Small joinery, sign and shopfitting workshops cut full sheets of board, plastic and soft metal on panel saws, then shape the parts by hand. They need a CNC router that takes a whole sheet, cuts every part in one loading and is run by one person, who changes tools by hand. Sheets arrive on a trolley, must be set square quickly, and must be trimmed on all four edges without being moved. The workshops are dusty and heated only by day. Floor space is short, so the controls may stand beside the machine.

Each site has compressed air at 0.6 MPa, a 100 mm dust hose, and a vacuum pump on a 63 mm main that holds 0.6 bar below atmosphere. Users own M8 clamps with T-nuts to DIN 508 and want to keep using them.

We expect to build 60 machines a year.

| Need | Target or limit |
|---|---|
| Cutting volume | 1300 × 2500 × 260 mm |
| Edge trimming | 12 mm cutter right round a 1300 × 2500 mm sheet |
| Work on the table | 300 kg, spread |
| Side force at the cutter | 300 N anywhere in the travel |
| Rapid traverse | 30 m/min level, 4 m/min vertical |
| Spindle | at least 2.5 kW and 16,000 rpm |
| Return to a position | within 0.3 mm |
| Vacuum hold | a 300 mm square part against 300 N |
| Table height | 600 to 800 mm |
| Floor space, all travel included, controls and hoses apart | 2.4 × 3.9 m |
| Height | 2.3 m |
| Mass with controls | 1,700 kg |
| Supply, without the vacuum pump | 400 V three-phase, 5 kW |
| Stopping | to IEC 60204-1; axes at rest in 0.5 s |

**Design reasoning**

**What the sheet and the floor decide**

A table that carries the sheet under a fixed bridge needs its own 2.8 m plus 2.5 m of travel, or 5.3 m. The floor allows 3.9 m. So the table stands still and a gantry runs along it, a carriage crosses the gantry, and a slide lowers the spindle.

To trim all round, the cutter's centre must pass 6 mm outside each edge. I add 18 mm of run-out at both ends of X and 20 mm at the rear of Y. Five air-driven pins, three in front and two on the left, square the sheet and then sink below the table. Sixteen rollers behind the table, 6 mm higher than its top, take the sheet from its trolley.

The table top is at 700 mm and the beam's underside at 960 mm. Nothing on the raised head hangs below 960 mm, with the cutter 40 mm out of its nut, so 260 mm is clear.

**A table that holds, but doesn't weigh**

A 25 mm steel plate of 1.43 × 2.8 m would weigh 1.432 × 2.8 × 0.025 × 7850 = 787 kg, almost half the mass limit. I use four 25 mm phenolic strips between five aluminium T-slot tracks, on steel tubes. The weakest are 80 × 50 × 3. With all 3,000 N in the longest 565 mm span of one, at most 424 N m meets 7,700 mm³ at its largest hole, about 55 N/mm².

Four of the tubes under the strips are also vacuum ducts. Each feeds five ports and has its own valve. Grooves and shallow crosses make up about 40% of the gridded surface. A foam cord under a 300 mm part encloses 249 mm square: 0.062 m² × 60,000 Pa × 0.40 = 1.5 kN. At a friction of 0.3 that resists 450 N. The part must be centred on a strip, over a port.

**A gantry stiff in twist**

A 300 N force at table level acts 385 mm below the beam's centre, so it twists the beam as well as bending it. A closed 250 × 150 × 8 tube has a torsion constant of about 50 million mm⁴. Between uprights 1,734 mm apart, twist moves the cutter about 0.005 mm and bending adds 0.007 mm. The same walls as an open section would have 131,000 mm⁴ and let the cutter move nearly 2 mm. The tube wins.

The Y rails, size 25, sit on the outer faces of the side members under a sheet guard, away from chips and from sheets being loaded. Each rail stands on a welded ledge, so the gantry's weight doesn't hang on its screws. Two size 20 rails, 200 mm apart, carry the carriage.

**Racks for the long axes**

A 25 mm ball screw 3 m long whirls at about 450 rpm. Even with a 25 mm lead that is 11 m/min, against 30 wanted. I choose hardened helical racks and 30-tooth pinions, 150 mm a turn.

An 8.5 N m closed-loop stepper straight on the pinion would give 8.5 / 0.0239 = 356 N at rest and less at speed, which leaves too little over a 300 N cut. An 18 to 90 tooth belt stage multiplies this by five:

- running: 2.5 × 5 × 0.92 / 0.0239 = 480 N
- peak: 8.5 × 5 × 0.92 / 0.0239 = 1,640 N, taken as 1,600 N
- speed: 1170 / 5 × 0.15 = 35 m/min

Y has one such drive on each side. With the cutter at the end of X, the nearer one carries 94% of the cut, 281 N, still within 480 N. The same belt box serves all three places. Two screws push the motor to tension the belt, and the box shifts on its bolts to set the mesh.

**A short slide above the work**

Z lifts a weight and moves only 260 mm, so a 20 × 10 ball screw suits it. A 4.5 N m motor gives 2π × 4.5 × 0.9 / 0.010 = 2.5 kN at rest, and 500 rpm gives 5 m/min. This screw can run back under load, so the motor has a spring-applied brake. There is height to spare, so the motor stands directly over the screw. A matched angular-contact pair holds the screw's top; its foot floats.

The rails end level with the beam's underside. That leaves room for guide blocks only 80 mm apart, with the cutter 305 mm below the lower pair. The lower blocks then take 300 × 385 / 80 = 1.4 kN between them. Spacing them wider would need rails that hang into the clear height or stand taller.

The spindle is a bought air-cooled unit: 1.6 N m at 18,000 rpm is 3 kW. Its acetal dust shoe drops 50 mm on an air cylinder, and a small profile rail takes the hose's pull. Lowered, the brush ends level with the cutter's tip.

**Made without tooling**

Sixty machines a year don't repay moulds or castings.

- Base, uprights and beam are sawn S235 tube and laser-cut plate, welded. Rail and rack seats are ground after stress relief, in one set-up for each weldment, because base and beam are longer than our mill's table.
- Carriage, slide, belt boxes and bearing blocks are milled from 6061 plate. Reamed dowel holes locate the pieces that must return to place.
- Covers and cabinet are laser-cut, bent and powder-coated sheet.
- Shoe, pinion guards and rollers are cut from acetal; the strips are routed in two lengths.

Rails, racks, motors, bearings, chains, cylinders and switchgear are bought.

**Cables, oil and stopping**

The cabinet stands on its own plinth. Two conduits keep power and signals apart as far as the base. Three chains, with bend radii of 115, 100 and 125 mm, follow Y, X and Z. One pump oils rails, racks and screw through 4 mm tube.

Three stop buttons drop a safety relay. The controller ramps the axes down while the Z brake closes, and drive power goes after 6 s. The moving gantry is about 315 kg by estimate. Stopping from 35 m/min in 0.4 s takes 315 × 0.583 / 0.4 = 460 N of the drives' 960 N.

**Assembly and service**

The base comes first, with rails, racks, pins and manifold while it is open, then the table. The uprights and their belt boxes go on next, then the beam. The gantry is squared on its bolts' play, and cap and pad are reamed together and dowelled. Carriage, Z axis and spindle follow, then covers, chains and cabinet.

A belt box's lid lifts off its dowels for a new belt. Pin cylinders come out from below with the table in place. The shoe's yoke is tightened last, after a full stroke, so that guide and cylinder don't fight.

**Check against the brief**

- Cutting volume: met as travel; the clearance is 260 mm only as drawn, with nothing to spare in height for welding tolerances, so the posts must grow by these. A single cut is only as deep as the cutter's flutes, 32 mm, and a slot only as deep as the cutter stands out, 40 mm as set.
- Edge trimming: met; the cutter's centre reaches 2 mm or more beyond its path on every side.
- Table load: met, 55 N/mm² at worst in the tubes, against a yield of 235.
- 300 N at the cutter: met on drive force; total deflection at the tip is to be tested.
- Traverse: met by ratio, 35 and 5 m/min.
- Spindle: met, 3 kW and 18,000 rpm.
- Return within 0.3 mm: to be tested. Backlash between racks and pinions, about 0.2 mm, takes two thirds of it, and the encoders sit on the motors, so they don't see it. Belt stretch and play at the Z blocks must be added to it before release.
- Vacuum hold: to be tested; 450 N rests on assumed friction. A part away from a port, or cut free so that its kerf leaks, isn't shown to hold; it needs tabs or more ports.
- Hose, vacuum main and clamps: met by a 99.6 mm collar, a 63 mm elbow and 10 mm T-slots.
- Table height: met, 700 mm.
- Floor: met without the fence named below, 2.15 × 3.52 m from the shoe's nose at the front to the Y chain's loop at the rear.
- Height: met, 1.97 m at the Z chain.
- Mass: met without that fence, about 1,500 kg.
- Supply: 400 V met; 5 kW with spindle and axes both loaded is to be tested, and is in doubt: √3 × 380 × 6.5 = 4.3 kVA for the spindle, 1.5 for the transformer and 0.1 for control make 5.9. The inverter's power limit must be set to suit.
- Stopping: about 0.4 s, to be tested. The wiring is laid out for category 1 of IEC 60204-1; whether its single contactor is reliable enough must be worked out.
- Dust and cold nights: guide blocks are sealed and cabinet fans filtered, but the model has no heater against condensation; the cabinet must get one.

Two weak spots stay open. The short spacing of the Z blocks magnifies any play there almost five times at the cutter, so their preload, which the model doesn't name, must be specified. A runaway at full speed puts about 27 J into each Y buffer, which is also to be tested, once its stroke and the force on its stop are worked out.

A third is the gravest: the shoe's nose passes 131 mm in front of the front cover, and the gantry can crush someone, with no fence or light curtain to keep people out. Before release the machine must get its own fence, with interlocked gates that stay locked until gantry and cutter are at rest, within the 0.25 m of width, 0.38 m of length and about 200 kg that the limits leave; over 12.6 m of fence that is 16 kg a metre, which is still to be checked. The model doesn't have this fence or its gates yet.

design.py (build123d, millimetres) builds the pieces and their assembly, and ends with product, the parts list, where each made piece names the folder of its shop programs. Part 1 of 6:

FILE: design.py
"""Full-sheet gantry router, 1300 x 2500 x 260, with its control cabinet."""

import functools
import math

from build123d import *


UP, DOWN, RIGHT, LEFT, BACK, FRONT = (0, 0, 1), (0, 0, -1), (1, 0, 0), (-1, 0, 0), (0, 1, 0), (0, -1, 0)
CUT = Mode.SUBTRACT
SIDES = (1, -1)
CLEAR = {3: 3.4, 4: 4.5, 5: 5.5, 6: 6.6, 8: 9, 10: 11}  # ISO 273, medium
SINK = {4: 7.5, 5: 9.5, 6: 11, 8: 14}  # counterbores for ISO 4762
PITCH = {3: 0.5, 4: 0.7, 5: 0.8, 6: 1, 8: 1.25, 10: 1.5, 12: 1.75, 20: 2.5}
CLINCH_HOLE, SENSOR_HOLE, LEAD_IN, WASHER_T = 6.4, 12.5, 0.3, 1.6
DOWEL, DOWEL_L, DOWEL_POSITION = 6, 20, 0.02  # ISO 2338; the zone that their reamed holes lie in
LOCK_WASHERS = {4: (4.3, 8, 0.5), 5: (5.3, 10, 0.6), 6: (6.4, 11, 0.7), 8: (8.4, 15, 0.8)}  # DIN 6798 A, under screws that clamp less than their diameter


def spaced(count, step, middle=0):
    return [middle + (k - (count - 1) / 2) * step for k in range(count)]


def grid(xs, ys, zs):
    """Every point with these coordinates; a single number stands for a list of one."""
    xs, ys, zs = (v if isinstance(v, (list, tuple)) else [v] for v in (xs, ys, zs))
    return [(x, y, z) for x in xs for y in ys for z in zs]


def both(value, middle=0):
    return [middle - value, middle + value]


def on_circle(d, angles):
    return [(round(d / 2 * math.cos(math.radians(a)), 3), round(d / 2 * math.sin(math.radians(a)), 3), 0) for a in angles]


# Travel, and where the axes stand
X_TRAVEL, Y_TRAVEL, Z_TRAVEL = 1300, 2500, 260
X_RUN_OUT, Y_RUN_OUT = 18, 20  # more at both ends of X and at the rear of Y, for the cutter to go round a full sheet on the pins
GANTRY_Y, CARRIAGE_X = -332, -14
Y_AHEAD = 790  # of the travel lies in front of the gantry
HOOD_STROKE, PIN_STROKE = 50, 30

# Table
TABLE_Z, STRIP_T, STRIP_PITCH = 700, 25, 350
TABLE_FRONT, TABLE_BACK = -1365, 1435
TRACK_W, TRACK_L = 32, 2665
STRIP_W = STRIP_PITCH - TRACK_W
STRIP_X = spaced(4, STRIP_PITCH)
CELL, CELLS_ACROSS, GROOVE, NICK_W, NICK_DEEP = 42.5, 6, 6, 4, 1.5
CELLS_FRONT, CELLS_REAR, STRIP_CORNER = 36, 26, 30
PORT_Y = spaced(5, 12 * CELL)
GRID_FRONT = PORT_Y[0] - 6.5 * CELL
GRID_REAR = GRID_FRONT + (CELLS_FRONT + 1) * CELL
STRIP_SEAM = GRID_REAR - CELL / 2  # two lengths, each with a closed grid of its own, butt in solid material; they fit the router's table
CORD, SHEET_CELLS_REAR = (GROOVE + 0.2, 8), 20  # foam cord round what a board of 1300 x 2440 on the pins covers, which squeezes it by a quarter
PORT_SQUARE, PORT_R, PORT_FLANGE, PORT_SPIGOT, PORT_BORE = 44, 5, 4, 36, 24
PORT_SEAL, PORT_SEAL_GAP = (28, PORT_SPIGOT, 3), 2  # a foam ring between port and duct, squeezed by a third
STRIP_SCREW_X, STRIP_BORE, STRIP_SINK = 141, 13, 8.6  # sunk for a washer under each head
FRONT_SCREW_Y, REAR_SCREW_Y = [-1275, -745, -215, STRIP_SEAM - 40], [STRIP_SEAM + 40, 845, 1375]
INNER_TRACK_Y = 50
OUTER_TRACK_Y = TABLE_FRONT + TRACK_L / 2
TRACK_SCREW_Y, TRACK_FLOOR = spaced(18, 150), 5
T_MOUTH, T_LIP, T_WIDE, T_DEEP, T_ENTRY = 10, 7, 18, 15, (20, 22)  # for T-nuts DIN 508 M8 x 10, which drop in at a pocket ahead of the track
FILLER_SCREW_Y = [-1345, 1410]
PIN_D, PIN_HOLE, PIN_THREAD = 12, 13, 24
PIN_WAY = 30  # in the tube's lower wall: the pin's cylinder and a socket wrench go up through it
FRONT_PIN_Y, SIDE_PIN_X, SIDE_PIN_Y = -1316, -666, [-950, 50]  # the cutter's centre reaches the pins' centres

# Welded base; tube sections are (width, height, wall, corner radius)
FRAME_Z = TABLE_Z - STRIP_T
FRAME_X, FRAME_FRONT, FRAME_BACK = 735, -1385, 1885
SIDE_TUBE, CROSS_TUBE, TIE_TUBE = (100, 200, 8, 12), (100, 100, 4, 8), (100, 100, 5, 8)
BEARER_TUBE, DUCT_TUBE = (100, 50, 6, 9), (80, 50, 3, 6)
SIDE_X, SIDE_Z = FRAME_X - SIDE_TUBE[0] / 2, FRAME_Z - SIDE_TUBE[1] / 2
CROSS_L = 2 * (FRAME_X - SIDE_TUBE[0])
BEARER_Z = FRAME_Z - BEARER_TUBE[1] / 2
CROSS_Z = FRAME_Z - BEARER_TUBE[1] - CROSS_TUBE[1] / 2
CROSS_Y = [-1230, -765, -255, 255, 765, 1330, 1820]
LEG_PITCH = (FRAME_BACK - FRAME_FRONT - SIDE_TUBE[1]) / 2
LEG_Y = spaced(3, LEG_PITCH, (FRAME_FRONT + FRAME_BACK) / 2)
SOLE_Z, SOLE = 60, (124, 224, 20)
LEG_Z = SOLE_Z + SOLE[2]
LEG_L = FRAME_Z - SIDE_TUBE[1] - LEG_Z
TIE_Z, TIE_L = 210, LEG_PITCH - SIDE_TUBE[1]
VENT = 7
DUCT_FRONT, DUCT_BACK, CAP_T = -1355, 1425, 3
OUTLET_Y, OUTLET_D, MANIFOLD_Z, MANIFOLD_D, MANIFOLD_WALL = 1130, 36, 340, 63, 3
NIPPLE_D, NIPPLE_L, HOSE_D, HOSE_WALL, HOSE_TAIL = 42, 60, 40, 4, 35  # R 1 1/4, and a hose of 40 from each valve to its tee
TEE_HALF, PIPE_SOCKET, FITTING_D, TEE_BRANCH, ELBOW_R = 71, 38, 73, 43, 40  # solvent sockets to ISO 727
HANGER_TUBE, HANGER_LOW, SADDLE, SADDLE_SCREWS = (50, 50, 5, 8), -65, (25, 2.5), both(48)
FRONT_BAR, FRONT_BAR_Z, FRONT_SCREW_X, SPACER_L = (12, 40), [197, 672], spaced(3, 680), 50
GUARD_BAR, GUARD_X, GUARD_Y, GUARD_L, GUARD_EDGE, GUARD_LIP = 20, 727, 15, 2710, 782, 25
GUARD_Z = FRAME_Z + GUARD_BAR
GUARD_SCREW_Y = spaced(5, 640)

# Profile rails to the HG series: width, height, screw, hole, counterbore depth, block width, height, length, hole pitches, thread depth
RAIL_25 = dict(w=23, h=22, m=6, hole=7, sink=9, block_w=48, block_h=40, block_l=84, along=35, across=35, tap=8)
RAIL_20 = dict(w=20, h=17.5, m=5, hole=6, sink=8.5, block_w=44, block_h=30, block_l=77.5, along=36, across=32, tap=6)
RAIL_15 = dict(w=15, h=15, m=4, hole=4.5, sink=5.3, block_w=34, block_h=28, block_l=61.4, along=26, across=26, tap=5)
RAIL_PITCH, BLOCK_SINK, BLOCK_WASHER = 60, 6.3, (6.4, 17, 3)
Y_RAIL_L, Y_RAIL_HOLES, Y_RAIL_Y, Y_RAIL_Z = 3180, 53, 235, 615
# Seats for rails, racks, blocks and beam are welded on while clamped to the fixture's straight edges, and faced once their weldment is
# stress relieved, all of one weldment in one set-up. Base and beam are longer than the mill's table, so the seats are ground
SEAT_STOCK = 0.5
Y_SEAT, Y_SEAT_L, Y_LEDGE, Y_LEDGE_L = (12.5, 40), 3240, (3, 5.5), 3160
Y_RAIL_X = FRAME_X + Y_SEAT[0]
Y_STOPS = {"Front stop": (70, 50), "Rear stop": (60, 45)}  # how far it stands out, and where its buffer is
Y_STOP, Y_STOP_Y, Y_STOP_HOLES, Y_STOP_SINK = (30, 40), 1605, both(11), 11
BUFFER, X_BUFFER, Z_BUFFER, BUFFER_STUD = (25, 15, 6), (20, 15, 6), (15, 9, 4), 6  # diameter, length and thread
TARGET, TARGET_HOLES, TARGET_SINK = (50, 18, 25), [31.5, 43], 7  # from its leading edge; the switch stops short of the screws
SWITCH_GAP, SWITCH_TRIP = 2, 2  # set by the switch's two nuts; and how far past the travel's end it trips, ahead of the buffer

# Helical racks and pinions, module 1.5, 19.53 degrees: 5 mm a tooth along the rack
MODULE, TOOTH, PINION_TEETH, BACKLASH = 1.5, 5, 30, 0.15
HELIX = math.acos(math.pi * MODULE / TOOTH)
PINION_R = PINION_TEETH * TOOTH / (2 * math.pi)
RACK_FACE, RACK_H, RACK_PITCH, RACK_SINK = 22, 25, 120, 9
RACK_HOLE = PINION_R - MODULE + RACK_H - 10  # from the pinion's axis
RACK_DROP = 30  # from the belt box's seat to the rack's near face
Y_RACK_L, Y_RACK_HOLES, Y_RACK_Y, Y_PINION_Z = 2880, 24, 230, 502  # in mesh from buffer to buffer
Y_RACK_SEAT = (20 - SEAT_STOCK, 25)
RACK_SEAT_SHIFT = 2.5

# Covers
THIN, SHEET = 1.5, 2
COVER_X, COVER_CHAMFER, COVER_Z = 740, 38, (185, 695)
COVER_Y = FRAME_FRONT - FRONT_BAR[0] - SPACER_L - SHEET
DECK_Y, DECK_EARS, DECK_SKIRT = (1437, 1905), 1375, 470
DECK_BAR_X, DECK_BAR_Y, DECK_SCREW_Y = both(710), (1410, 1880), [1430, 1850]
MIDDLE_BAR_Y, MIDDLE_BAR_SCREW_Y, MIDDLE_BAR_SINK = (1480, 1856), [1495, 1841], 6
AXLE_D, AXLE_L, AXLE_Z, AXLE_Y = 12, 1440, 684, spaced(5, 69, 1668)
ROLLER_D, ROLLER_W, ROLLER_SLOT, ROLLER_PLAY, ROLLER_RING = 44, 22, (26, 46), 0.2, (AXLE_D, 18.5, 1)
ROLLER_X = [[-600, -120, 120, 600], [-360, 360]]
ROLLERS = [(x, y, AXLE_Z) for k, y in enumerate(AXLE_Y) for x in ROLLER_X[k % 2]]
Y_TRAY_X, Y_TRAY_Y, Y_TRAY_Z, Y_TRAY_T = -1000, (320, 1615), (160, 300), 4
Y_TRAY_SCREW_Y, POWER_Y, SOCKET_Y, REGULATOR_Y, AIR_VALVE_Y = spaced(4, 400, 990), 500, 900, 1500, [1280, 1390]
TRAY_EARTH_Y = 660
SERVICE_HOLES = {POWER_Y: 52, SOCKET_Y: 52, REGULATOR_Y: 36, AIR_VALVE_Y[0]: 36, AIR_VALVE_Y[1]: 36}  # each unit's two screws, to either side

# Gantry sides: y from the gantry's middle
PLATE_T, SIDE_L = 20, 416
BLOCK_PLATE_X = Y_RAIL_X + RAIL_25["block_h"] - SEAT_STOCK
BOX_X = BLOCK_PLATE_X + PLATE_T
BLOCK_PLATE_Z, FOOT_EDGE = 375, 950
FOOT_Z = TABLE_Z - PLATE_T
Y_BLOCK_Y, BLOCK_SEAT_Z = both(140), both(RAIL_25["block_w"] / 2 + 2, Y_RAIL_Z)
PINION_WAY, CABLE_WAY = 62, 70
WEB_T, WEB_Y, WEB_SIZE = 12, 188, (130, 160)
Y_RANGE, Y_SWITCH_Z = [-Y_AHEAD, Y_TRAVEL + Y_RUN_OUT - Y_AHEAD], 654
Y_TARGETS = {end: GANTRY_Y + y + end * SWITCH_TRIP for end, y in zip((-1, 1), Y_RANGE)}  # home and limit at the front, limit at the rear
OILER_AT, OIL_WAY_Y, OIL_WAY_Z, OIL_TUBE_HOLE = (-110, 440), -100, [502, 570], 4.2
GANTRY_EARTH_AT = (-60, 655)
HOUSING_X, HOUSING_TOP, HOUSING_R, HOUSING_STOP = 1070, 686, 50, (1005, 605)
HOUSING_FOOT_SCREWS, HOUSING_SIDE_SCREW = [807, 933], 590
SETTER_AT, SETTER_SOCKETS = (-908, -445), grid(992, [20, 55], HOUSING_TOP)
BUTTON_HOLE = 22.5  # IEC 60947-5-1, 22 mm

# Uprights and beam
BEAM_TUBE, POST_TUBE = (150, 250, 8, 12), (150, 150, 8, 12)
BEAM_Y, BEAM_L = -275, 1994
BEAM_BOTTOM = TABLE_Z + Z_TRAVEL
BEAM_Z, BEAM_TOP = BEAM_BOTTOM + BEAM_TUBE[1] / 2, BEAM_BOTTOM + BEAM_TUBE[1]
BEAM_FRONT, BEAM_REAR = both(BEAM_TUBE[0] / 2, BEAM_Y)
POST_X, GUSSET = 867, (25, 60, 150)
PAD, POST_CAP = (216, 120, 14), (216, 166, 19)
CAP_Z = BEAM_BOTTOM - PAD[2] - POST_CAP[2]
BEAM_BOLTS, BEAM_DOWELS = grid(both(93), both(42), 0), grid(both(93), 0, 0)
X_SEAT, X_RAIL_L, X_RAIL_HOLES = (10, 25), 1590, 27
X_RAIL_Z = both(100, BEAM_Z)
X_RAIL_Y = BEAM_FRONT - X_SEAT[0]
X_RACK_L, X_RACK_HOLES, X_RACK_SEAT, X_PINION_Y = 1530, 13, (25, 8), -288
X_STOP, X_STOP_X, X_STOP_Y = (48, 25, 52), 817, -322
X_STOP_HOLES, X_STOP_SINK, X_BUFFER_Z = both(8), 7, 43
X_REACH, X_SWITCH_X = X_TRAVEL / 2 + X_RUN_OUT, -93
X_TARGET = (X_SWITCH_X - X_REACH - SWITCH_TRIP, -240)
BEAM_OUTLET, OIL_PUMP_AT, OIL_INLET_X, OIL_INLET = (-120, 1050), (-620, 1070), -730, 22

# Belt box, 18 to 90 teeth 5GT: 6.2 teeth in mesh, and 700 N allowed for the 590 N of the motor's peak; z from its seat along the shaft
BELT_TOOTH, BELT_W, BELT_SINK, SMALL_TEETH, LARGE_TEETH, BELT_CENTRES = 5, 25, 0.57, 18, 90, 121
SMALL_R, LARGE_R = (z * BELT_TOOTH / (2 * math.pi) - BELT_SINK for z in (SMALL_TEETH, LARGE_TEETH))
BOX_ENDS, BOX_W, BOX_R, BOX_FLOOR, BOX_H = (-82, 175), 164, 12, 14, 47
LID_T, LID_BOSS = 6, (54, 18)  # thin under the motor, so that the belt pulls close to its bearing
BOX_BOLTS = grid(-66, both(66), 0) + grid(56, both(71), 0)
LID_SCREWS = grid(-73, both(44), 0) + grid(162, both(73), 0)
LID_DOWELS = grid(110, both(68), 0)
JACK_LUG, JACK_SCREWS, JACK_L = (12, 14), grid(58, both(36), LID_T + 7), 20  # they push the motor plate to tension the belt
BOX_BEARING = (20, 42, 12)  # 6004
BOX_JOURNAL, BOX_SEAT = BOX_BEARING[0] + 0.01, BOX_BEARING[1] - 0.02  # k5 and N7
LID_JOURNAL = BOX_BEARING[0] - 0.01  # g5: the lid lifts off with its bearing, for a new belt
PULLEY_Z, PULLEY_W, PINION_Z, PINION_W, PINION_HUB, PINION_BORE = 18, 27, -51, 20, (36, 14), 19
KEY, KEY_L, KEYWAY_DEEP, KEY_Z = 6, 20, 3.5, [-29, 31]  # DIN 6885 A
MOTOR_W, MOTOR_PILOT, MOTOR_FLANGE, MOTOR_SHAFT, MOTOR_SHAFT_L = 86, 73, 10, 14, 40  # NEMA 34
MOTOR_HOLES, PILOT_SEAT = grid(both(34.8), both(34.8), 0), MOTOR_PILOT + 0.05
AXIS_MOTOR_L, Z_MOTOR_L = 146, 160
MOTOR_PLATE, MOTOR_SLOTS, MOTOR_SLIDE = (100, 128, 8), grid(both(25), both(53), 0), 8
PINION_GUARD, PINION_GUARD_FLOOR, PINION_GUARD_SINK = (both(45), (-40, 18), (-57, -PLATE_T)), 3, (11, 7)
PINION_GUARD_SCREWS, PINION_GUARD_HOLE = grid(both(36), -28, 0), 34
GUARD_SLEEVE = (5.3, 8, -PLATE_T - PINION_GUARD[2][0] - PINION_GUARD_SINK[1])  # steel, so that the screws' preload passes by the acetal

# Carriage and slide: x from the carriage's middle
HEAD_W = 208
CARRIAGE_Y = X_RAIL_Y - RAIL_20["block_h"]
CARRIAGE_Z, CARRIAGE_WEB, CARRIAGE_T, RISER_W = (BEAM_BOTTOM, 1395), 17, 40, 24
CHANNEL_Y, Z_RAIL_Y = CARRIAGE_Y - CARRIAGE_WEB, CARRIAGE_Y - CARRIAGE_T
X_BLOCK_X = Z_RAIL_X = both(62)
Z_RAIL_L, Z_RAIL_HOLES, Z_RAIL_Z, Z_BLOCK_Z = 434, 7, 1177, [1265, 1345]
RAIL_LIP, REGISTER, REGISTER_PLAY = 3, 2, 0.1  # the left Z rail lies against a lip; bearing blocks, nut bracket and the left Z blocks lie in registers
X_BOX_Z = BEAM_TOP + X_RACK_SEAT[1] + RACK_FACE + RACK_DROP
X_SHELF_BACK, X_SHELF_SCREW_X, X_SHELF_COVER_Y = -112, [-90, -28, 28, 90], [-365, -150]
SCREW_Y, SCREW_D, LEAD, JOURNAL, DRIVE_END = -435, 20, 10, 15, 12
FIXED_Z, FLOATING_Z, BEARING_BLOCK, BLOCK_SCREW_X, BEARING_BLOCK_SINK = (1308, 1334), (BEAM_BOTTOM, 980), (72, 52), both(27), 18
BLOCK_SOLE_Y = CHANNEL_Y + REGISTER
FIXED_BEARING, FLOATING_BEARING = (15, 35, 11), (15, 32, 9)  # 7202 and 6002
BEARING_CAP_T, BEARING_CAP_SCREWS = 5, grid(both(16), both(16), 0)  # tightened crosswise to 1 N m
BEARING_NIP, BEARING_FLOAT = 0.7, 1  # the cap bears on the pair's outer rings and never on the block; the 6002 stands clear of its seat's floor
NUT_D, NUT_Z, NUT_L, NUT_FLANGE = 36, 1246, 50, (58, 44, 10)  # DIN 69051, 20 x 10
NUT_SCREWS, NUT_BRACKET_Z, NUT_SEAT = on_circle(47, (-45, 0, 45, 135, 180, 225)), (1252, 1286), NUT_D + 0.04
NUT_BRACKET_SCREWS = grid(both(29), 0, [1260, 1278])
COUPLING_Z, COUPLING_L, COUPLING_D, COUPLING_HUB = 1352, 50, 40, 18
BELLOWS, BELLOWS_FOLDS, BELLOWS_WALL = (32, 39), 4, 1  # root and crest; it takes up the motor's offset from the screw
Z_PLATE_FRONT = -481
Z_PLATE_SCREWS, Z_PLATE_DOWELS = grid(Z_RAIL_X + both(92), -399, 0), grid(both(44), -399, 0)
Z_MOTOR_Z = CARRIAGE_Z[1] + PLATE_T
Z_SWITCH_AT, Z_OILER_AT, X_OILER_AT = (-75, -466), (60, 1268), (93, -300)
X_OIL_WAYS, Z_OIL_WAYS, Z_OIL_HOLE = [(0, -380), (93, -240)], grid(both(93), 0, 1320), 9
NUT_OIL_Z, NUT_OIL_NOTCH = NUT_Z + NUT_L - NUT_FLANGE[2] / 2, 16
OILER_STEP, OILER_H, OILER_PORTS = 9, 18, {"Oil distributor": 4, "Carriage oil distributor": 7, "Slide oil distributor": 6}
CARRIAGE_EARTH_AT = (X_SWITCH_X, -320)
Z_SWITCH_GAP = 3  # the slide meets its buffer at 1, and the head of a screw, as a dead stop, at 2
SLIDE_Y, SLIDE_T, SLIDE_Z = Z_RAIL_Y - RAIL_20["block_h"], 15, (1095, 1385)
SLIDE_FRONT = SLIDE_Y - SLIDE_T
UPPER_BUFFER_AT, DEAD_STOP_AT, LOWER_BUFFER_X = (76, SLIDE_Y - SLIDE_T / 2), (-55, SLIDE_Y - SLIDE_T / 2), -28
ADAPTER, ADAPTER_Z, SPINDLE_SINK = (206, 15, 210), 1205, 8.5
ADAPTER_FRONT = SLIDE_FRONT - ADAPTER[1]
ADAPTER_SCREWS, SPINDLE_SCREWS = grid(both(74.5), 0, spaced(3, 88, ADAPTER_Z)), grid(both(30), 0, both(70, ADAPTER_Z))
ADAPTER_DOWELS = grid(both(60), 0, 1160)
SPINDLE_W, SPINDLE_DEEP, SPINDLE_Z, SPINDLE_NOSE = 93, 82, (1095, 1320), 70
SPINDLE_Y = ADAPTER_FRONT - SPINDLE_DEEP / 2
CUTTER_D, CUTTER_OUT = 12, 40
CYLINDER_X, CYLINDER, CYLINDER_Z, CYLINDER_RODS, CYLINDER_ROD_D = 74.5, (54, 21, 103), 1111, both(12), 8  # twin rod, 16 x 50
CYLINDER_Y = ADAPTER_FRONT - CYLINDER[1] / 2
CYLINDER_SCREWS, ARM_SCREW_X = grid(both(23.5, CYLINDER_X), 0, [1131, 1181]), both(17, CYLINDER_X)
HOOD_RAIL_X, HOOD_RAIL_Z, HOOD_RAIL_L, HOOD_RAIL_HOLES, HOOD_BLOCK_Z = -80, 1190, 160, 3, 1195  # the guide takes the hose's pull
HOOD_POST, HOOD_POST_TOP = (RAIL_15["block_w"], 16), HOOD_BLOCK_Z + 20
HOOD_POST_Y = ADAPTER_FRONT - RAIL_15["block_h"] - HOOD_POST[1] / 2
HOOD_POST_SCREWS, YOKE_Y, YOKE_CORNER = grid(both(8, HOOD_RAIL_X), HOOD_POST_Y, 0), (-620, -578), 20
SHOE_W, SHOE_Z, SHOE_T, SHOE_RING_T, SHOE_WALL, SHOE_R = 166, 1090, 12, 20, 17, 25
SHOE_TAIL = [(SHOE_W / 2, -560), (30, SLIDE_FRONT)]
BRUSH_Y, BRUSH_BACK, BRISTLE_T, SHOE_FLOOR = -630, 6, 3, 5  # the brush rings the cutter, behind the shoe's nose, whose floor ducts to the hose
BRISTLE_L = SHOE_Z - SHOE_T - SHOE_RING_T - BRUSH_BACK - HOOD_STROKE - BEAM_BOTTOM  # lowered, it ends level with the cutter's tip
COLLAR_Y, COLLAR_D, COLLAR_NECK, COLLAR_BORE, COLLAR_H = -707, 99.6, 97.6, 92, 35  # a 100 mm dust hose slips over the bead, and its clip sits in the neck
COLLAR_FLANGE, COLLAR_SCREWS = (124, 5), on_circle(113, (90, 210, 330))
SHOE_SCREW_X, SHOE_SCREW_Y, ARM_T, ARM_X = 74.5, [-690, -590], 6, (63, 91)
YOKE_SCREWS = grid(SHOE_SCREW_X, SHOE_SCREW_Y, 0) + [(-SHOE_SCREW_X, SHOE_SCREW_Y[1], 0)]
HEAD_FRONT, HEAD_CHAMFER, HEAD_BOTTOM = -645, 30, 1100
HEAD_ROOF = [(HEAD_FRONT, 1430), (-562, 1430), (-546, 1450), (-488, 1450)]
HEAD_SCREW_Z = [1130, 1360]
HOOD_ROOF = [(-485, 1478), (-485, 1579), (-446, 1605), (-233, 1605), (-205, 1625), (X_SHELF_BACK + SHEET, 1625), (X_SHELF_BACK + SHEET, 1252)]
COVER_LUG, COVER_LUGS = (10, 15), [(-476, 1525), (-330, 1596), (X_SHELF_BACK - 7, 1560)]  # for the left cheek, which comes off

# Cable chains: link pitch, width, height, plate, links, bend radius, and the head and stem of the button at each pivot
X_CHAIN = dict(pitch=70, w=70, h=48, t=5, links=17, r=100, button=(20, 10))
Y_CHAIN = dict(pitch=80, w=84, h=50, t=5, links=22, r=115)
Z_CHAIN = dict(pitch=50, w=60, h=34, t=4, links=17, r=125, button=(14, 7))
CHAIN_END, CHAIN_EAR, CHAIN_FOOT = 70, 9, 4
X_CHAIN_Y, X_CHAIN_START, X_CHAIN_Z = -157, (190, 996), 1512
Y_CHAIN_X, Y_CHAIN_START = -900, (510, Y_TRAY_Z[1] + CHAIN_FOOT + Y_CHAIN["h"] / 2)
Y_CHAIN_Z = Y_CHAIN_START[1] + 2 * Y_CHAIN["r"]
Z_CHAIN_Y = (-265, -515)
X_TRAY, X_TRAY_SCREWS = (-20, 995), grid(spaced(4, 280, 540), 0, 1035)
X_LEAD_R = 42  # the X motor's screened leads turn on five diameters and more
X_TRAY_FLOOR = X_CHAIN_START[1] - X_CHAIN["h"] / 2 - CHAIN_FOOT

# Cabinet, from the middle of its floor
CABINET_AT, CABINET_TURN = (-1528, -215), 6
CAB_X, CAB_Y, CAB_Z, CAB_SEAM, CAB_CHAMFER, CAB_FLOOR = 290, 450, (120, 1215), -375, 38, 3
PLINTH_X, PLINTH_Y = 272, 435
CAB_BUTTON_X, CAB_BUTTON_Z, CAB_SLOT, LAMP_AT = [-160, -50, 60], 1135, (0, 200, 110, 20), (205, 405)
CAB_STRIP, CAB_SCREW_Z = (5, 40, 1000), spaced(3, 450, 667)
PANEL_Y, PANEL_Z, PANEL_T = -90, (195, 1145), 4
FAN_Y, FAN_Z, FAN_HOLE, FAN_SCREWS = -235, [365, 1045], 116, grid(0, both(52.5), both(52.5))  # 120 mm fan
CONDUITS_AT, MAINS_AT, CONDUIT_HOLE, MAINS_HOLE = [(330, 225), (240, 225)], (150, 225), 50.5, 25.5  # power and signals apart
CONDUIT_D = 42.5  # bore 36; each is filled to 40% at most
LOOM_D, LOOM_R, LOOM_Z = 26, 100, 148  # their looms turn back in front of the panel, pass under it and sweep into the glands
LOOM_X = {"Signal terminal row": (150, -20), "Terminal row": (205, 165)}  # where each leaves its row, and where it passes under the panel
HINGE_Z, HINGE_LEAF, HINGE_OUT, HINGE_SCREWS = [260, 1075], (30, 50, 4), 6, (19, both(14))  # the front is a door, hung on the left
HINGE_AT, DOOR_SWING = (-CAB_X - HINGE_OUT, CAB_SEAM - 0.5), 175
LOCK_AT, LOCK_L, LOCK_REACH, KEEPER = (-394, 667), 10, 34, (6, 14)  # a hook that turns down behind a pin
HATCH, HATCH_Z, HATCH_LAP = (400, 760), 710, 24  # in the back, for the glands and the lamp
HATCH_SCREWS = grid(both((HATCH[0] + HATCH_LAP) / 2), 0, spaced(3, 360, HATCH_Z))
ISOLATOR, ISOLATOR_AT = (60, 70, 60), (150, 950)  # in the left wall
PORTS_AT = {"Screen socket": (20, 1080), "USB socket": (70, 1080), "Aerial": (300, 1080)}  # in the left wall
# What stands on the panel: width, height, depth, and where
UNITS = {"Inverter": ((150, 230, 170), [(-165, 975)]), "Controller": ((200, 130, 50), [(130, 1045)]),
         "Axis drive": ((57, 150, 100), [(x, 725) for x in spaced(4, 95, 70)]),
         "Transformer": ((170, 150, 130), [(-150, 355)]), "Mains filter": ((60, 150, 70), [(-190, 725)]), "Braking resistor": ((50, 200, 40), [(-35, 975)])}
UNIT_EAR = 9
DIN_L, DIN_X, DIN_Z, DIN_SCREWS = 290, 95, [525, 335, 245], both(135)
DIN_UNITS = {"Breaker": ((54, 85, 70), (-15, 0)), "Contactor": ((45, 80, 90), (37, 0)), "Safety relay": ((45, 100, 110), (84, 0)),
             "Fuse row": ((72, 76, 60), (145, 0)), "Control supply": ((40, 125, 110), (204, 0)), "Terminal row": ((240, 50, 45), (95, 1)),
             "Signal terminal row": ((240, 66, 60), (95, 2))}
EARTH_AT, FLOOR_EARTH_AT, FRONT_EARTH_AT, STUD_HOLE = (-110, 230), (-150, -280), (-150, -410), 5
BOARD, BOARD_AT, BOARD_HOLES, BOARD_POST = (140, 70, 1.6), (130, 895), grid(spaced(3, 65), both(30), 0), 10
BOARD_TERMINALS = {"24 V": (-46, 29), "safety relay": (-18, 29), "sensors": (-32.5, -29), "coils": (32.5, -29), "controller": (32.5, 29)}


# Features that many pieces share

def block(x, y, z, mode=Mode.ADD):
    """A box between two values on each axis."""
    with Locations(tuple((a + b) / 2 for a, b in (x, y, z))):
        Box(*(abs(b - a) for a, b in (x, y, z)), mode=mode)


def rods(points, way, d, length, mode=Mode.ADD):
    with Locations(*[Plane(p, z_dir=way) for p in points]):
        Cylinder(d / 2, length, align=(Align.CENTER, Align.CENTER, Align.MIN), mode=mode)


def holes(points, way, d, depth):
    rods(points, way, d, depth, CUT)


def seat(point, way, d, depth):
    """A bored seat with its lead-in."""
    holes([point], way, d, depth)
    with Locations(Plane(point, z_dir=way)):
        Cone(d / 2 + LEAD_IN, d / 2, LEAD_IN, align=(Align.CENTER, Align.CENTER, Align.MIN), mode=CUT)


def sunk_holes(points, way, m, depth, sink):
    holes(points, way, CLEAR[m], depth)
    holes(points, way, SINK[m], sink)


def tapped(points, way, m, depth):
    """A blind thread, with the tap drill three pitches deeper."""
    holes(points, way, m, depth)
    holes(points, way, round(m - PITCH[m], 1), depth + 3 * PITCH[m])


def dowel_holes(points, way, depth):
    """Blind and reamed, with the drill a little deeper."""
    holes(points, way, DOWEL, depth)
    holes(points, way, DOWEL - 0.2, depth + 2)


def moved(points, x=0, y=0, z=0):
    return [(p[0] + x, p[1] + y, p[2] + z) for p in points]


def across(axis, value):
    """The plane square to an axis, with the other two axes in their order; its normal is +x, -y or +z."""
    return {"x": Plane.YZ.offset(value), "y": Plane.XZ.offset(-value), "z": Plane.XY.offset(value)}[axis]


def prism(axis, span, corners, radius=0, mode=Mode.ADD):
    with BuildSketch(across(axis, span[0])) as outline:
        Polygon(*corners, align=None)
        if radius:
            fillet(outline.vertices(), radius)
    extrude(outline.sketch, span[1] - span[0], dir={"x": RIGHT, "y": BACK, "z": UP}[axis], mode=mode)


def slab(axis, span, size, radius, middles=((0, 0),), mode=Mode.ADD):
    """Rounded rectangles, drawn across an axis and extruded along it."""
    with BuildSketch(across(axis, span[0])) as outline:
        with Locations(*middles):
            RectangleRounded(*size, radius)
    extrude(outline.sketch, span[1] - span[0], dir={"x": RIGHT, "y": BACK, "z": UP}[axis], mode=mode)


def tube(axis, span, section, middle=(0, 0)):
    w, h, wall, r = section
    slab(axis, span, (w, h), r, [middle])
    slab(axis, span, (w - 2 * wall, h - 2 * wall), r - wall, [middle], CUT)


def folded(axis, span, line, t, radius=None):
    """Sheet bent along a line; the metal lies to the line's left. The inside radius is one thickness, or as given."""
    radius = radius or t
    points = [Vector(*p) for p in line]
    ways = [(b - a).normalized() for a, b in zip(points, points[1:])]
    normals = [Vector(-w.Y, w.X) for w in ways]
    mitres = [normals[0], *((a + b) / (1 + a.dot(b)) for a, b in zip(normals, normals[1:])), normals[-1]]
    other = [p + m * t for p, m in zip(points, mitres)]
    with BuildSketch(across(axis, span[0])) as section:
        Polygon(*[(p.X, p.Y) for p in points + other[::-1]], align=None)
        for k in range(1, len(points) - 1):
            inner, outer = (other[k], points[k]) if ways[k - 1].cross(ways[k]).Z > 0 else (points[k], other[k])
            fillet(section.vertices().sort_by_distance(inner)[0], radius)
            fillet(section.vertices().sort_by_distance(outer)[0], radius + t)
    extrude(section.sketch, span[1] - span[0], dir={"x": RIGHT, "y": BACK, "z": UP}[axis])


def turned(profile):
    """A body of revolution about z, from (diameter, z) corners."""
    with BuildSketch(Plane.XZ) as section:
        Polygon(*[(d / 2, z) for d, z in profile], align=None)
    revolve(section.sketch, Axis.Z)


def hexagon(flats, span, mode=Mode.ADD):
    with BuildSketch(across("z", span[0])) as outline:
        RegularPolygon(flats / 2, 6, major_radius=False)
    extrude(outline.sketch, span[1] - span[0], dir=UP, mode=mode)


def round_pair(r0, r1, distance):
    """The outline of a belt round two circles, the second one along x."""
    lean = math.asin((r0 - r1) / distance)
    s, c = math.sin(lean), math.cos(lean)
    with BuildSketch(mode=Mode.PRIVATE) as outline:
        with BuildLine():
            Line((r0 * s, r0 * c), (distance + r1 * s, r1 * c))
            ThreePointArc((distance + r1 * s, r1 * c), (distance + r1, 0), (distance + r1 * s, -r1 * c))
            Line((distance + r1 * s, -r1 * c), (r0 * s, -r0 * c))
            ThreePointArc((r0 * s, -r0 * c), (-r0, 0), (r0 * s, r0 * c))
        make_face()
    return outline.sketch


def chamfered_front(half, back, front, corner):
    """The plan of a cover with two cut front corners, from its left rear end to its right."""
    return [(-half, back), (-half, front + corner), (corner - half, front), (half - corner, front), (half, front + corner), (half, back)]


def lid_plan(span, half, back, front, corner, t, mode=Mode.ADD):
    """The room inside such a cover."""
    with BuildSketch(across("z", span[0])) as outline:
        Polygon(*chamfered_front(half - t, back, front + t, corner - t * (2 - math.sqrt(2))), align=None)
        fillet([v for v in outline.vertices() if v.Y < back - 1], t)
    extrude(outline.sketch, span[1] - span[0], dir=UP, mode=mode)


def block_holes(rail):
    """A guide block's four screws: x along the rail, y across it."""
    return grid(both(rail["along"] / 2), both(rail["across"] / 2), 0)


def block_pattern(middles, step):
    return [v for m in middles for v in both(step / 2, m)]


# Base weldment

def side_member(side):
    with BuildPart() as member:
        tube("y", (FRAME_FRONT, FRAME_BACK), SIDE_TUBE)
        top, wall, face = SIDE_TUBE[1] / 2, SIDE_TUBE[2], side * SIDE_TUBE[0] / 2
        holes(grid(side * (STRIP_X[-1] + STRIP_SCREW_X - SIDE_X), FRONT_SCREW_Y + REAR_SCREW_Y, top), DOWN, 6, wall)
        holes(grid(side * (2 * STRIP_PITCH - SIDE_X), [OUTER_TRACK_Y + y for y in TRACK_SCREW_Y], top), DOWN, 5, wall)
        holes(grid(side * (DECK_BAR_X[-1] - SIDE_X), DECK_SCREW_Y, top), DOWN, 5, wall)
        holes(grid(face, [y + end * u for end, y in Y_TARGETS.items() for u in TARGET_HOLES], Y_SWITCH_Z - SIDE_Z), (-side, 0, 0), 5, wall)
        if side < 0:
            holes(grid(SIDE_PIN_X + SIDE_X, SIDE_PIN_Y, top), DOWN, PIN_THREAD, wall)
            holes(grid(SIDE_PIN_X + SIDE_X, SIDE_PIN_Y, -top), UP, PIN_WAY, wall)
    return member.part


def make_side_member_right():
    return side_member(1)


def make_side_member_left():
    return side_member(-1)


def make_cross_member():
    with BuildPart() as member:
        tube("x", both(CROSS_L / 2), CROSS_TUBE)
        holes([(0, 0, -CROSS_TUBE[1] / 2)], UP, VENT, CROSS_TUBE[2])
    return member.part


def make_leg():
    with BuildPart() as leg:
        tube("z", (0, LEG_L), SIDE_TUBE)
        holes([(-SIDE_TUBE[0] / 2, 0, LEG_L / 8)], RIGHT, VENT, SIDE_TUBE[2])
    return leg.part


def make_sole_plate():
    with BuildPart() as plate:
        slab("z", (0, SOLE[2]), SOLE[:2], 10)
        holes([(0, 0, SOLE[2])], DOWN, 20, SOLE[2])
    return plate.part


def side_tie(service_y=()):
    with BuildPart() as tie:
        tube("y", both(TIE_L / 2), TIE_TUBE)
        holes([(0, 0, -TIE_TUBE[1] / 2)], UP, VENT, TIE_TUBE[2])
        if service_y:
            holes(grid(-TIE_TUBE[0] / 2, [y - (LEG_Y[1] + LEG_Y[2]) / 2 for y in service_y], 0), RIGHT, 5, TIE_TUBE[2])
    return tie.part


def make_side_tie():
    return side_tie()


SERVICE_Y = Y_TRAY_SCREW_Y + [y for middle, half in SERVICE_HOLES.items() for y in both(half, middle)]


def make_service_tie():
    return side_tie(SERVICE_Y)


def bearer(back, deck_y=()):
    with BuildPart() as part:
        tube("y", (TABLE_FRONT, back), BEARER_TUBE)
        top, wall = BEARER_TUBE[1] / 2, BEARER_TUBE[2]
        holes(grid(both(STRIP_PITCH / 2 - STRIP_SCREW_X), FRONT_SCREW_Y + REAR_SCREW_Y, top) + grid(0, FILLER_SCREW_Y, top), DOWN, 6, wall)
        holes(grid(0, [INNER_TRACK_Y + y for y in TRACK_SCREW_Y] + list(deck_y), top), DOWN, 5, wall)
        holes([(0, FRONT_PIN_Y, top)], DOWN, PIN_THREAD, wall)
        holes([(0, FRONT_PIN_Y, -top)], UP, PIN_WAY, wall)
    return part.part


def make_bearer():
    return bearer(TABLE_BACK)


def make_middle_bearer():
    return bearer(FRAME_BACK, MIDDLE_BAR_SCREW_Y)


def make_vacuum_duct():
    """One vacuum zone: it carries the middle of a strip and feeds its five ports."""
    with BuildPart() as duct:
        tube("y", (DUCT_FRONT, DUCT_BACK), DUCT_TUBE)
        holes(grid(0, PORT_Y, DUCT_TUBE[1] / 2), DOWN, PORT_BORE, DUCT_TUBE[2])
        holes([(0, OUTLET_Y, -DUCT_TUBE[1] / 2)], UP, OUTLET_D, DUCT_TUBE[2])
    return duct.part


def make_duct_cap():
    with BuildPart() as cap:
        slab("y", both(CAP_T / 2), (DUCT_TUBE[0] - DUCT_TUBE[2], DUCT_TUBE[1] - DUCT_TUBE[2]), 4)
    return cap.part


def make_front_bar():
    with BuildPart() as bar:
        block(both(FRAME_X - 12), (-FRONT_BAR[0], 0), both(FRONT_BAR[1] / 2))
        holes(grid(FRONT_SCREW_X, -FRONT_BAR[0], 0), BACK, 5, FRONT_BAR[0])
    return bar.part


def make_y_rail_seat():
    """The band under the rail, which carries the ledge, keeps the bar's thickness."""
    with BuildPart() as bar:
        block((0, Y_SEAT[0]), both(Y_SEAT_L / 2), both(Y_SEAT[1] / 2))
        block((0, Y_SEAT[0] + SEAT_STOCK), both(Y_LEDGE_L / 2), (-Y_SEAT[1] / 2, -RAIL_25["w"] / 2))
        holes(grid(Y_SEAT[0], spaced(Y_RAIL_HOLES, RAIL_PITCH), 0), LEFT, 6, Y_SEAT[0])
        holes(grid(Y_SEAT[0], both(Y_STOP_Y), Y_STOP_HOLES), LEFT, 8, Y_SEAT[0])
    return bar.part


def make_y_rail_ledge():
    """The datum edge that the rail stands on."""
    with BuildPart() as bar:
        block((0, Y_LEDGE[0]), both(Y_LEDGE_L / 2), (-Y_LEDGE[1], 0))
    return bar.part


def make_y_rack_seat():
    with BuildPart() as bar:
        block((0, Y_RACK_SEAT[0]), both(Y_RACK_L / 2), both(Y_RACK_SEAT[1] / 2, RACK_SEAT_SHIFT))
        holes(grid(Y_RACK_SEAT[0], spaced(Y_RACK_HOLES, RACK_PITCH), 0), LEFT, 6, Y_RACK_SEAT[0])
    return bar.part


def make_guard_bar():
    with BuildPart() as bar:
        block(both(GUARD_BAR / 2), both(GUARD_L / 2), (0, GUARD_BAR))
        tapped(grid(0, GUARD_SCREW_Y, GUARD_BAR), DOWN, 5, 10)
    return bar.part


def make_pipe_hanger():
    """Welded under a bearer; z from the manifold's axis."""
    with BuildPart() as hanger:
        tube("z", (HANGER_LOW, FRAME_Z - BEARER_TUBE[1] - MANIFOLD_Z), HANGER_TUBE)
        holes(grid(0, HANGER_TUBE[1] / 2, SADDLE_SCREWS), FRONT, 6, HANGER_TUBE[2])
    return hanger.part


# On the base

def y_stop(length, buffer_x):
    with BuildPart() as stop:
        block((0, length), both(Y_STOP[0] / 2), both(Y_STOP[1] / 2))
        sunk_holes(grid(length, 0, Y_STOP_HOLES), LEFT, 8, length, Y_STOP_SINK)
        holes([(buffer_x, -Y_STOP[0] / 2, 0)], BACK, BUFFER[2], Y_STOP[0])
    return stop.part


def make_front_stop():
    return y_stop(*Y_STOPS["Front stop"])


def make_rear_stop():
    return y_stop(*Y_STOPS["Rear stop"])


def make_home_target():
    with BuildPart() as target:
        block((0, TARGET[0]), both(TARGET[1] / 2), (0, TARGET[2]))
        sunk_holes(grid(TARGET_HOLES, 0, TARGET[2]), DOWN, 5, TARGET[2], TARGET_SINK)
    return target.part


def make_rail_guard():
    with BuildPart() as guard:
        folded("y", both(GUARD_L / 2), [(GUARD_EDGE - GUARD_X, SHEET - GUARD_LIP), (GUARD_EDGE - GUARD_X, SHEET), (-GUARD_BAR / 2, SHEET)], SHEET)
        holes(grid(0, GUARD_SCREW_Y, 0), UP, CLEAR[5], SHEET)
    return guard.part


def make_front_cover():
    with BuildPart() as cover:
        folded("z", COVER_Z, chamfered_front(COVER_X, FRAME_FRONT, COVER_Y, COVER_CHAMFER), SHEET)
        holes(grid(FRONT_SCREW_X, COVER_Y, FRONT_BAR_Z), BACK, CLEAR[5], SHEET)
    return cover.part


def make_front_cover_top():
    with BuildPart() as top:
        lid_plan((-SHEET, 0), COVER_X, TABLE_FRONT - 1, COVER_Y, COVER_CHAMFER, SHEET)
    return top.part


def deck_screws(z):
    return grid(DECK_BAR_X, DECK_SCREW_Y, z)


def make_deck():
    top, inner = GUARD_Z + SHEET, STRIP_X[-1] + STRIP_W / 2 + 3
    edge = [(inner, DECK_EARS), (inner, DECK_Y[0] - STRIP_CORNER), (inner - STRIP_CORNER, DECK_Y[0])]
    with BuildPart() as deck:
        folded("y", (DECK_EARS, DECK_Y[1] - 10), [(COVER_X, top - GUARD_LIP), (COVER_X, top), (-COVER_X, top), (-COVER_X, top - GUARD_LIP)], SHEET)
        folded("x", both(COVER_X - 8), [(DECK_Y[1], DECK_SKIRT), (DECK_Y[1], top), (DECK_Y[1] - 30, top)], SHEET)
        prism("z", (GUARD_Z, top), edge + [(-x, y) for x, y in edge[::-1]], mode=CUT)
        slab("z", (GUARD_Z, top), ROLLER_SLOT, 3, [p[:2] for p in ROLLERS], CUT)
        holes(deck_screws(top), DOWN, CLEAR[5], SHEET)
    return deck.part


def make_axle_bar():
    with BuildPart() as bar:
        block(both(GUARD_BAR / 2), DECK_BAR_Y, (0, GUARD_BAR))
        holes(grid(-GUARD_BAR / 2, AXLE_Y, AXLE_Z - FRAME_Z), RIGHT, AXLE_D + 0.2, GUARD_BAR)
        holes(grid(0, DECK_SCREW_Y, GUARD_BAR), DOWN, CLEAR[5], GUARD_BAR)
        holes(grid(0, AXLE_Y, GUARD_BAR), DOWN, 4, GUARD_BAR / 2)  # set screws
    return bar.part


def make_middle_axle_bar():
    with BuildPart() as bar:
        block(both(GUARD_BAR / 2), MIDDLE_BAR_Y, (0, GUARD_BAR))
        holes(grid(-GUARD_BAR / 2, AXLE_Y, AXLE_Z - FRAME_Z), RIGHT, AXLE_D + 0.2, GUARD_BAR)
        sunk_holes(grid(0, MIDDLE_BAR_SCREW_Y, GUARD_BAR), DOWN, 5, GUARD_BAR, MIDDLE_BAR_SINK)
    return bar.part


def make_roller_axle():
    with BuildPart() as axle:
        rods([(-AXLE_L / 2, 0, 0)], RIGHT, AXLE_D, AXLE_L)
    return axle.part


ROLLER_BORE, ROLLER_EDGE = AXLE_D + 0.3, 1.5


def make_roller():
    half, edge = ROLLER_W / 2, ROLLER_EDGE
    with BuildPart() as roller:
        turned([(ROLLER_BORE, -half), (ROLLER_D, -half), (ROLLER_D, half - edge), (ROLLER_D - 2 * edge, half), (ROLLER_BORE, half)])
    return roller.part


def floor_screws(chain):
    """A flat chain end's two screws, behind its pivot."""
    return [(-CHAIN_END + 14, y) for y in both(chain["w"] / 2 - 2 * chain["t"] - 8)]


def make_y_chain_tray():
    x, back, top = Y_TRAY_X, Y_TRAY_Y[1], (Y_TRAY_Z[1] - Y_TRAY_T, Y_TRAY_Z[1])
    with BuildPart() as tray:
        folded("y", Y_TRAY_Y, [(-FRAME_X, Y_TRAY_Z[0]), (-FRAME_X, top[1]), (x, top[1])], Y_TRAY_T)
        prism("z", top, [(x, back), (x, back - 115), (x + 55, back)], mode=CUT)
        slab("z", top, (50, 110), 4, [(-920, 1370)], CUT)
        holes(grid(-FRAME_X, SERVICE_Y, TIE_Z), LEFT, CLEAR[5], Y_TRAY_T)
        holes([(-FRAME_X, TRAY_EARTH_Y, TIE_Z)], LEFT, STUD_HOLE, Y_TRAY_T)
        holes(y_anchor_screws(top[0]), UP, CLINCH_HOLE, Y_TRAY_T)
    return tray.part


def y_anchor_screws(z):
    return [(Y_CHAIN_X + v, Y_CHAIN_START[0] + u, z) for u, v in floor_screws(Y_CHAIN)]


def make_manifold():
    """The pipe between two tees."""
    length = STRIP_PITCH - 2 * (TEE_HALF - PIPE_SOCKET)
    with BuildPart() as pipe:
        rods([(-length / 2, 0, 0)], RIGHT, MANIFOLD_D, length)
        holes([(-length / 2, 0, 0)], RIGHT, MANIFOLD_D - 2 * MANIFOLD_WALL, length)
    return pipe.part


# Table

STRIP_HALVES = {"front": ((TABLE_FRONT, STRIP_SEAM), GRID_FRONT, CELLS_FRONT, FRONT_SCREW_Y),
                "rear": ((STRIP_SEAM, TABLE_BACK), GRID_REAR, CELLS_REAR, REAR_SCREW_Y)}
STRIP_PINS = grid(SIDE_PIN_X - STRIP_X[0], SIDE_PIN_Y, 0)
PORT_POCKET = PORT_SQUARE + 0.4


def table_holes(points):
    holes(points, DOWN, CLEAR[6], STRIP_T)
    holes(points, DOWN, STRIP_BORE, STRIP_SINK)


def strip_pad():
    with BuildPart() as pad:
        block(both((CELL - GROOVE) / 2), both((CELL - GROOVE) / 2), (-GROOVE, 0))
        block(both(CELL), both(NICK_W / 2), (-NICK_DEEP, 0), CUT)
        block(both(NICK_W / 2), both(CELL), (-NICK_DEEP, 0), CUT)
    return pad.part


@functools.cache
def strip(half):
    span, start, cells, screw_y = STRIP_HALVES[half]
    middle, pad = (0, start + cells * CELL / 2), strip_pad()
    ports = [(0, y) for y in PORT_Y if span[0] < y < span[1]]
    with BuildPart() as part:
        block(both(STRIP_W / 2), span, (-STRIP_T, 0))
        table_holes(grid(both(STRIP_SCREW_X), screw_y, 0))
        holes([(*p, 0) for p in ports], DOWN, PORT_SPIGOT + 0.2, STRIP_T)
        slab("z", (-GROOVE, 0), (CELLS_ACROSS * CELL + GROOVE, cells * CELL + GROOVE), GROOVE / 2, [middle], CUT)
        with Locations(middle), GridLocations(CELL, CELL, CELLS_ACROSS, cells):
            add(pad, clean=False)
        slab("z", (-GROOVE - PORT_FLANGE, 0), (PORT_POCKET, PORT_POCKET), PORT_R, ports, CUT)
    return part.part


def make_front_strip():
    return strip("front")


def make_pin_strip():
    front = strip("front")
    with BuildPart() as part:
        add(front, clean=False)
        holes(STRIP_PINS, DOWN, PIN_HOLE, STRIP_T)
    return part.part


def make_rear_strip():
    return strip("rear")

def strip_corner(side):
    """What is cut off the table's rear corner."""
    x = side * STRIP_W / 2
    return [(x, TABLE_BACK), (x - side * STRIP_CORNER, TABLE_BACK), (x, TABLE_BACK - STRIP_CORNER)]


def corner_strip(side):
    rear = strip("rear")
    with BuildPart() as part:
        add(rear, clean=False)
        prism("z", (-STRIP_T, 0), strip_corner(side), mode=CUT)
    return part.part


def make_corner_strip_left():
    return corner_strip(-1)


def make_corner_strip_right():
    return corner_strip(1)


def make_vacuum_port():
    to_duct = STRIP_T - GROOVE - PORT_FLANGE
    with BuildPart() as port:
        slab("z", (0, PORT_FLANGE), (PORT_SQUARE, PORT_SQUARE), PORT_R)
        rods([(0, 0, 0)], DOWN, PORT_SPIGOT, to_duct - PORT_SEAL_GAP)
        rods([(0, 0, 0)], DOWN, PORT_SEAL[0], to_duct - 0.5)  # keeps the ring from being sucked in
        holes([(0, 0, PORT_FLANGE)], DOWN, PORT_BORE, STRIP_T)
    return port.part


# T-slot for M8 clamp bolts, with a channel under it for the screws' heads
TRACK_HALF = [(TRACK_W / 2, -STRIP_T), (TRACK_W / 2, 0), (T_MOUTH / 2, 0), (T_MOUTH / 2, -T_LIP), (T_WIDE / 2, -T_LIP), (T_WIDE / 2, -T_DEEP),
              (T_MOUTH / 2, -T_DEEP), (T_MOUTH / 2, TRACK_FLOOR - STRIP_T)]
TRACK_SECTION = TRACK_HALF + [(-x, z) for x, z in TRACK_HALF[::-1]]


def make_t_slot_track():
    with BuildPart() as track:
        prism("y", both(TRACK_L / 2), TRACK_SECTION)
        holes(grid(0, TRACK_SCREW_Y, -STRIP_T), UP, CLEAR[5], TRACK_FLOOR)
    return track.part


def make_front_filler():
    end = INNER_TRACK_Y - TRACK_L / 2
    with BuildPart() as filler:
        block(both(TRACK_W / 2), (TABLE_FRONT, end), (-STRIP_T, 0))
        slab("z", (-T_DEEP, 0), (T_ENTRY[0], 2 * T_ENTRY[1]), 4.5, [(0, end)], CUT)
        table_holes([(0, FILLER_SCREW_Y[0], 0)])
        holes([(0, FRONT_PIN_Y, 0)], DOWN, PIN_HOLE, STRIP_T)
    return filler.part


def make_rear_filler():
    with BuildPart() as filler:
        block(both(TRACK_W / 2), (INNER_TRACK_Y + TRACK_L / 2, TABLE_BACK), (-STRIP_T, 0))
        table_holes([(0, FILLER_SCREW_Y[1], 0)])
    return filler.part


# Gantry

def y_block_screws(x):
    return grid(x, block_pattern(Y_BLOCK_Y, RAIL_25["along"]), both(RAIL_25["across"] / 2, Y_RAIL_Z))


def oiler_holes(name="Oil distributor"):
    return both(OILER_PORTS[name] * OILER_STEP / 2 + 4)


def make_block_plate():
    with BuildPart() as plate:
        block((0, PLATE_T), both(SIDE_L / 2), (BLOCK_PLATE_Z, FOOT_Z))
        block((0, SEAT_STOCK), both(SIDE_L / 2), BLOCK_SEAT_Z, CUT)
        holes(y_block_screws(0), RIGHT, CLEAR[6], PLATE_T)
        holes([(0, 0, Y_PINION_Z)], RIGHT, PINION_WAY, PLATE_T)
        holes([(0, u, Y_PINION_Z + v) for u, v, _ in BOX_BOLTS], RIGHT, 8, PLATE_T)
        holes([(0, u, Y_PINION_Z + v) for u, v, _ in PINION_GUARD_SCREWS], RIGHT, 5, PLATE_T)
        holes([(0, 0, Y_SWITCH_Z)] + grid(0, OIL_WAY_Y, OIL_WAY_Z), RIGHT, SENSOR_HOLE, PLATE_T)
        tapped(grid(PLATE_T, OILER_AT[0], [OILER_AT[1] + h for h in oiler_holes()]), LEFT, 5, 10)
        for end in SIDES:
            tapped([(PLATE_T / 2, end * SIDE_L / 2, HOUSING_SIDE_SCREW)], (0, -end, 0), 5, 10)
    return plate.part


def make_foot_plate():
    with BuildPart() as plate:
        block((BLOCK_PLATE_X, FOOT_EDGE), both(SIDE_L / 2), both(PLATE_T / 2))
        holes([(POST_X, BEAM_Y - GANTRY_Y, PLATE_T / 2)], DOWN, CABLE_WAY + 30, PLATE_T)
        for end in SIDES:
            tapped(grid(HOUSING_FOOT_SCREWS, end * SIDE_L / 2, 0), (0, -end, 0), 5, 10)
    return plate.part


def make_web():
    w, h = WEB_SIZE
    with BuildPart() as web:
        prism("y", both(WEB_T / 2), [(10, 0), (w, 0), (w, -15), (15, -h), (0, -h), (0, -10)])
    return web.part


def make_post():
    with BuildPart() as post:
        tube("z", (0, CAP_Z - TABLE_Z), POST_TUBE)
    return post.part


def make_gusset():
    t, w, h = GUSSET
    with BuildPart() as gusset:
        prism("x", both(t / 2), [(0, 10), (0, h), (-12, h), (-w, 15), (-w, 0), (-10, 0)])
    return gusset.part


def make_post_cap():
    with BuildPart() as cap:
        slab("z", (0, POST_CAP[2]), POST_CAP[:2], 5)
        holes([(0, 0, 0)], UP, CABLE_WAY, POST_CAP[2])
        holes(BEAM_BOLTS, UP, CLEAR[10], POST_CAP[2])
        holes(BEAM_DOWELS, UP, 8, POST_CAP[2])
    return cap.part


def make_beam_pad():
    with BuildPart() as pad:
        slab("z", (0, PAD[2]), PAD[:2], 5)
        holes([(0, 0, 0)], UP, CABLE_WAY, PAD[2])
        holes(BEAM_BOLTS, UP, 10, PAD[2])
        holes(BEAM_DOWELS, UP, 8, PAD[2])
    return pad.part


def x_stop_screws(z):
    return grid([x + h for x in both(X_STOP_X) for h in X_STOP_HOLES], X_STOP_Y, z)


OIL_PUMP_HOLES = both(70)


def make_beam():
    rear, top, wall = BEAM_TUBE[0] / 2, BEAM_TUBE[1] / 2, BEAM_TUBE[2]
    with BuildPart() as beam:
        tube("x", both(BEAM_L / 2), BEAM_TUBE)
        holes(grid(both(POST_X), 0, -top), UP, CABLE_WAY, wall)
        holes([(BEAM_OUTLET[0], rear, BEAM_OUTLET[1] - BEAM_Z)], FRONT, CABLE_WAY, wall)
        holes([(OIL_INLET_X, rear, OIL_PUMP_AT[1] - BEAM_Z)], FRONT, OIL_INLET, wall)  # oil lines and the pump's lead
        holes(moved(X_TRAY_SCREWS, 0, rear, -BEAM_Z) + grid([OIL_PUMP_AT[0] + h for h in OIL_PUMP_HOLES], rear, OIL_PUMP_AT[1] - BEAM_Z), FRONT, 6, wall)
        holes(moved(x_stop_screws(top), 0, -BEAM_Y), DOWN, 6, wall)
        holes(grid([X_TARGET[0] - u for u in TARGET_HOLES], X_TARGET[1] - BEAM_Y, top), DOWN, 5, wall)
    return beam.part


def make_beam_cap():
    with BuildPart() as cap:
        slab("x", both(CAP_T / 2), (BEAM_TUBE[0] - 4, BEAM_TUBE[1] - 4), BEAM_TUBE[3] - 2)
    return cap.part


def make_x_rail_seat():
    with BuildPart() as bar:
        block(both(BEAM_L / 2), (-X_SEAT[0], 0), both(X_SEAT[1] / 2))
        holes(grid(spaced(X_RAIL_HOLES, RAIL_PITCH), -X_SEAT[0], 0), BACK, 5, X_SEAT[0])
    return bar.part


def make_x_rack_seat():
    with BuildPart() as bar:
        block(both(X_RACK_L / 2), both(X_RACK_SEAT[0] / 2), (0, X_RACK_SEAT[1]))
        holes(grid(spaced(X_RACK_HOLES, RACK_PITCH), 0, 0), UP, 6, X_RACK_SEAT[1])
    return bar.part


def make_x_stop():
    with BuildPart() as stop:
        block(both(X_STOP[0] / 2), both(X_STOP[1] / 2), (0, X_STOP[2]))
        sunk_holes(grid(X_STOP_HOLES, 0, X_STOP[2]), DOWN, 6, X_STOP[2], X_STOP_SINK)
        tapped([(-X_STOP[0] / 2, 0, X_BUFFER_Z)], RIGHT, X_BUFFER[2], BUFFER_STUD + 1)
    return stop.part


def make_x_chain_tray():
    low, edge = X_TRAY_FLOOR - SHEET, 2 * X_CHAIN_Y - BEAM_REAR
    with BuildPart() as tray:
        folded("x", X_TRAY, [(BEAM_REAR, X_TRAY_SCREWS[0][2] + 12), (BEAM_REAR, low), (edge, low), (edge, low + 45)], SHEET)
        holes(moved(X_TRAY_SCREWS, 0, BEAM_REAR), BACK, CLEAR[6], SHEET)
        holes([(X_CHAIN_START[0] + u, X_CHAIN_Y + v, low) for u, v in floor_screws(X_CHAIN)], UP, CLINCH_HOLE, SHEET)
    return tray.part


def housing_screws(y):
    return grid(HOUSING_FOOT_SCREWS, y, FOOT_Z + PLATE_T / 2) + [(BLOCK_PLATE_X + PLATE_T / 2, y, HOUSING_SIDE_SCREW)]


def y_end_screws(y):
    return grid(-Y_CHAIN_X, y, both(Y_CHAIN["h"] / 2 + CHAIN_EAR, Y_CHAIN_Z))
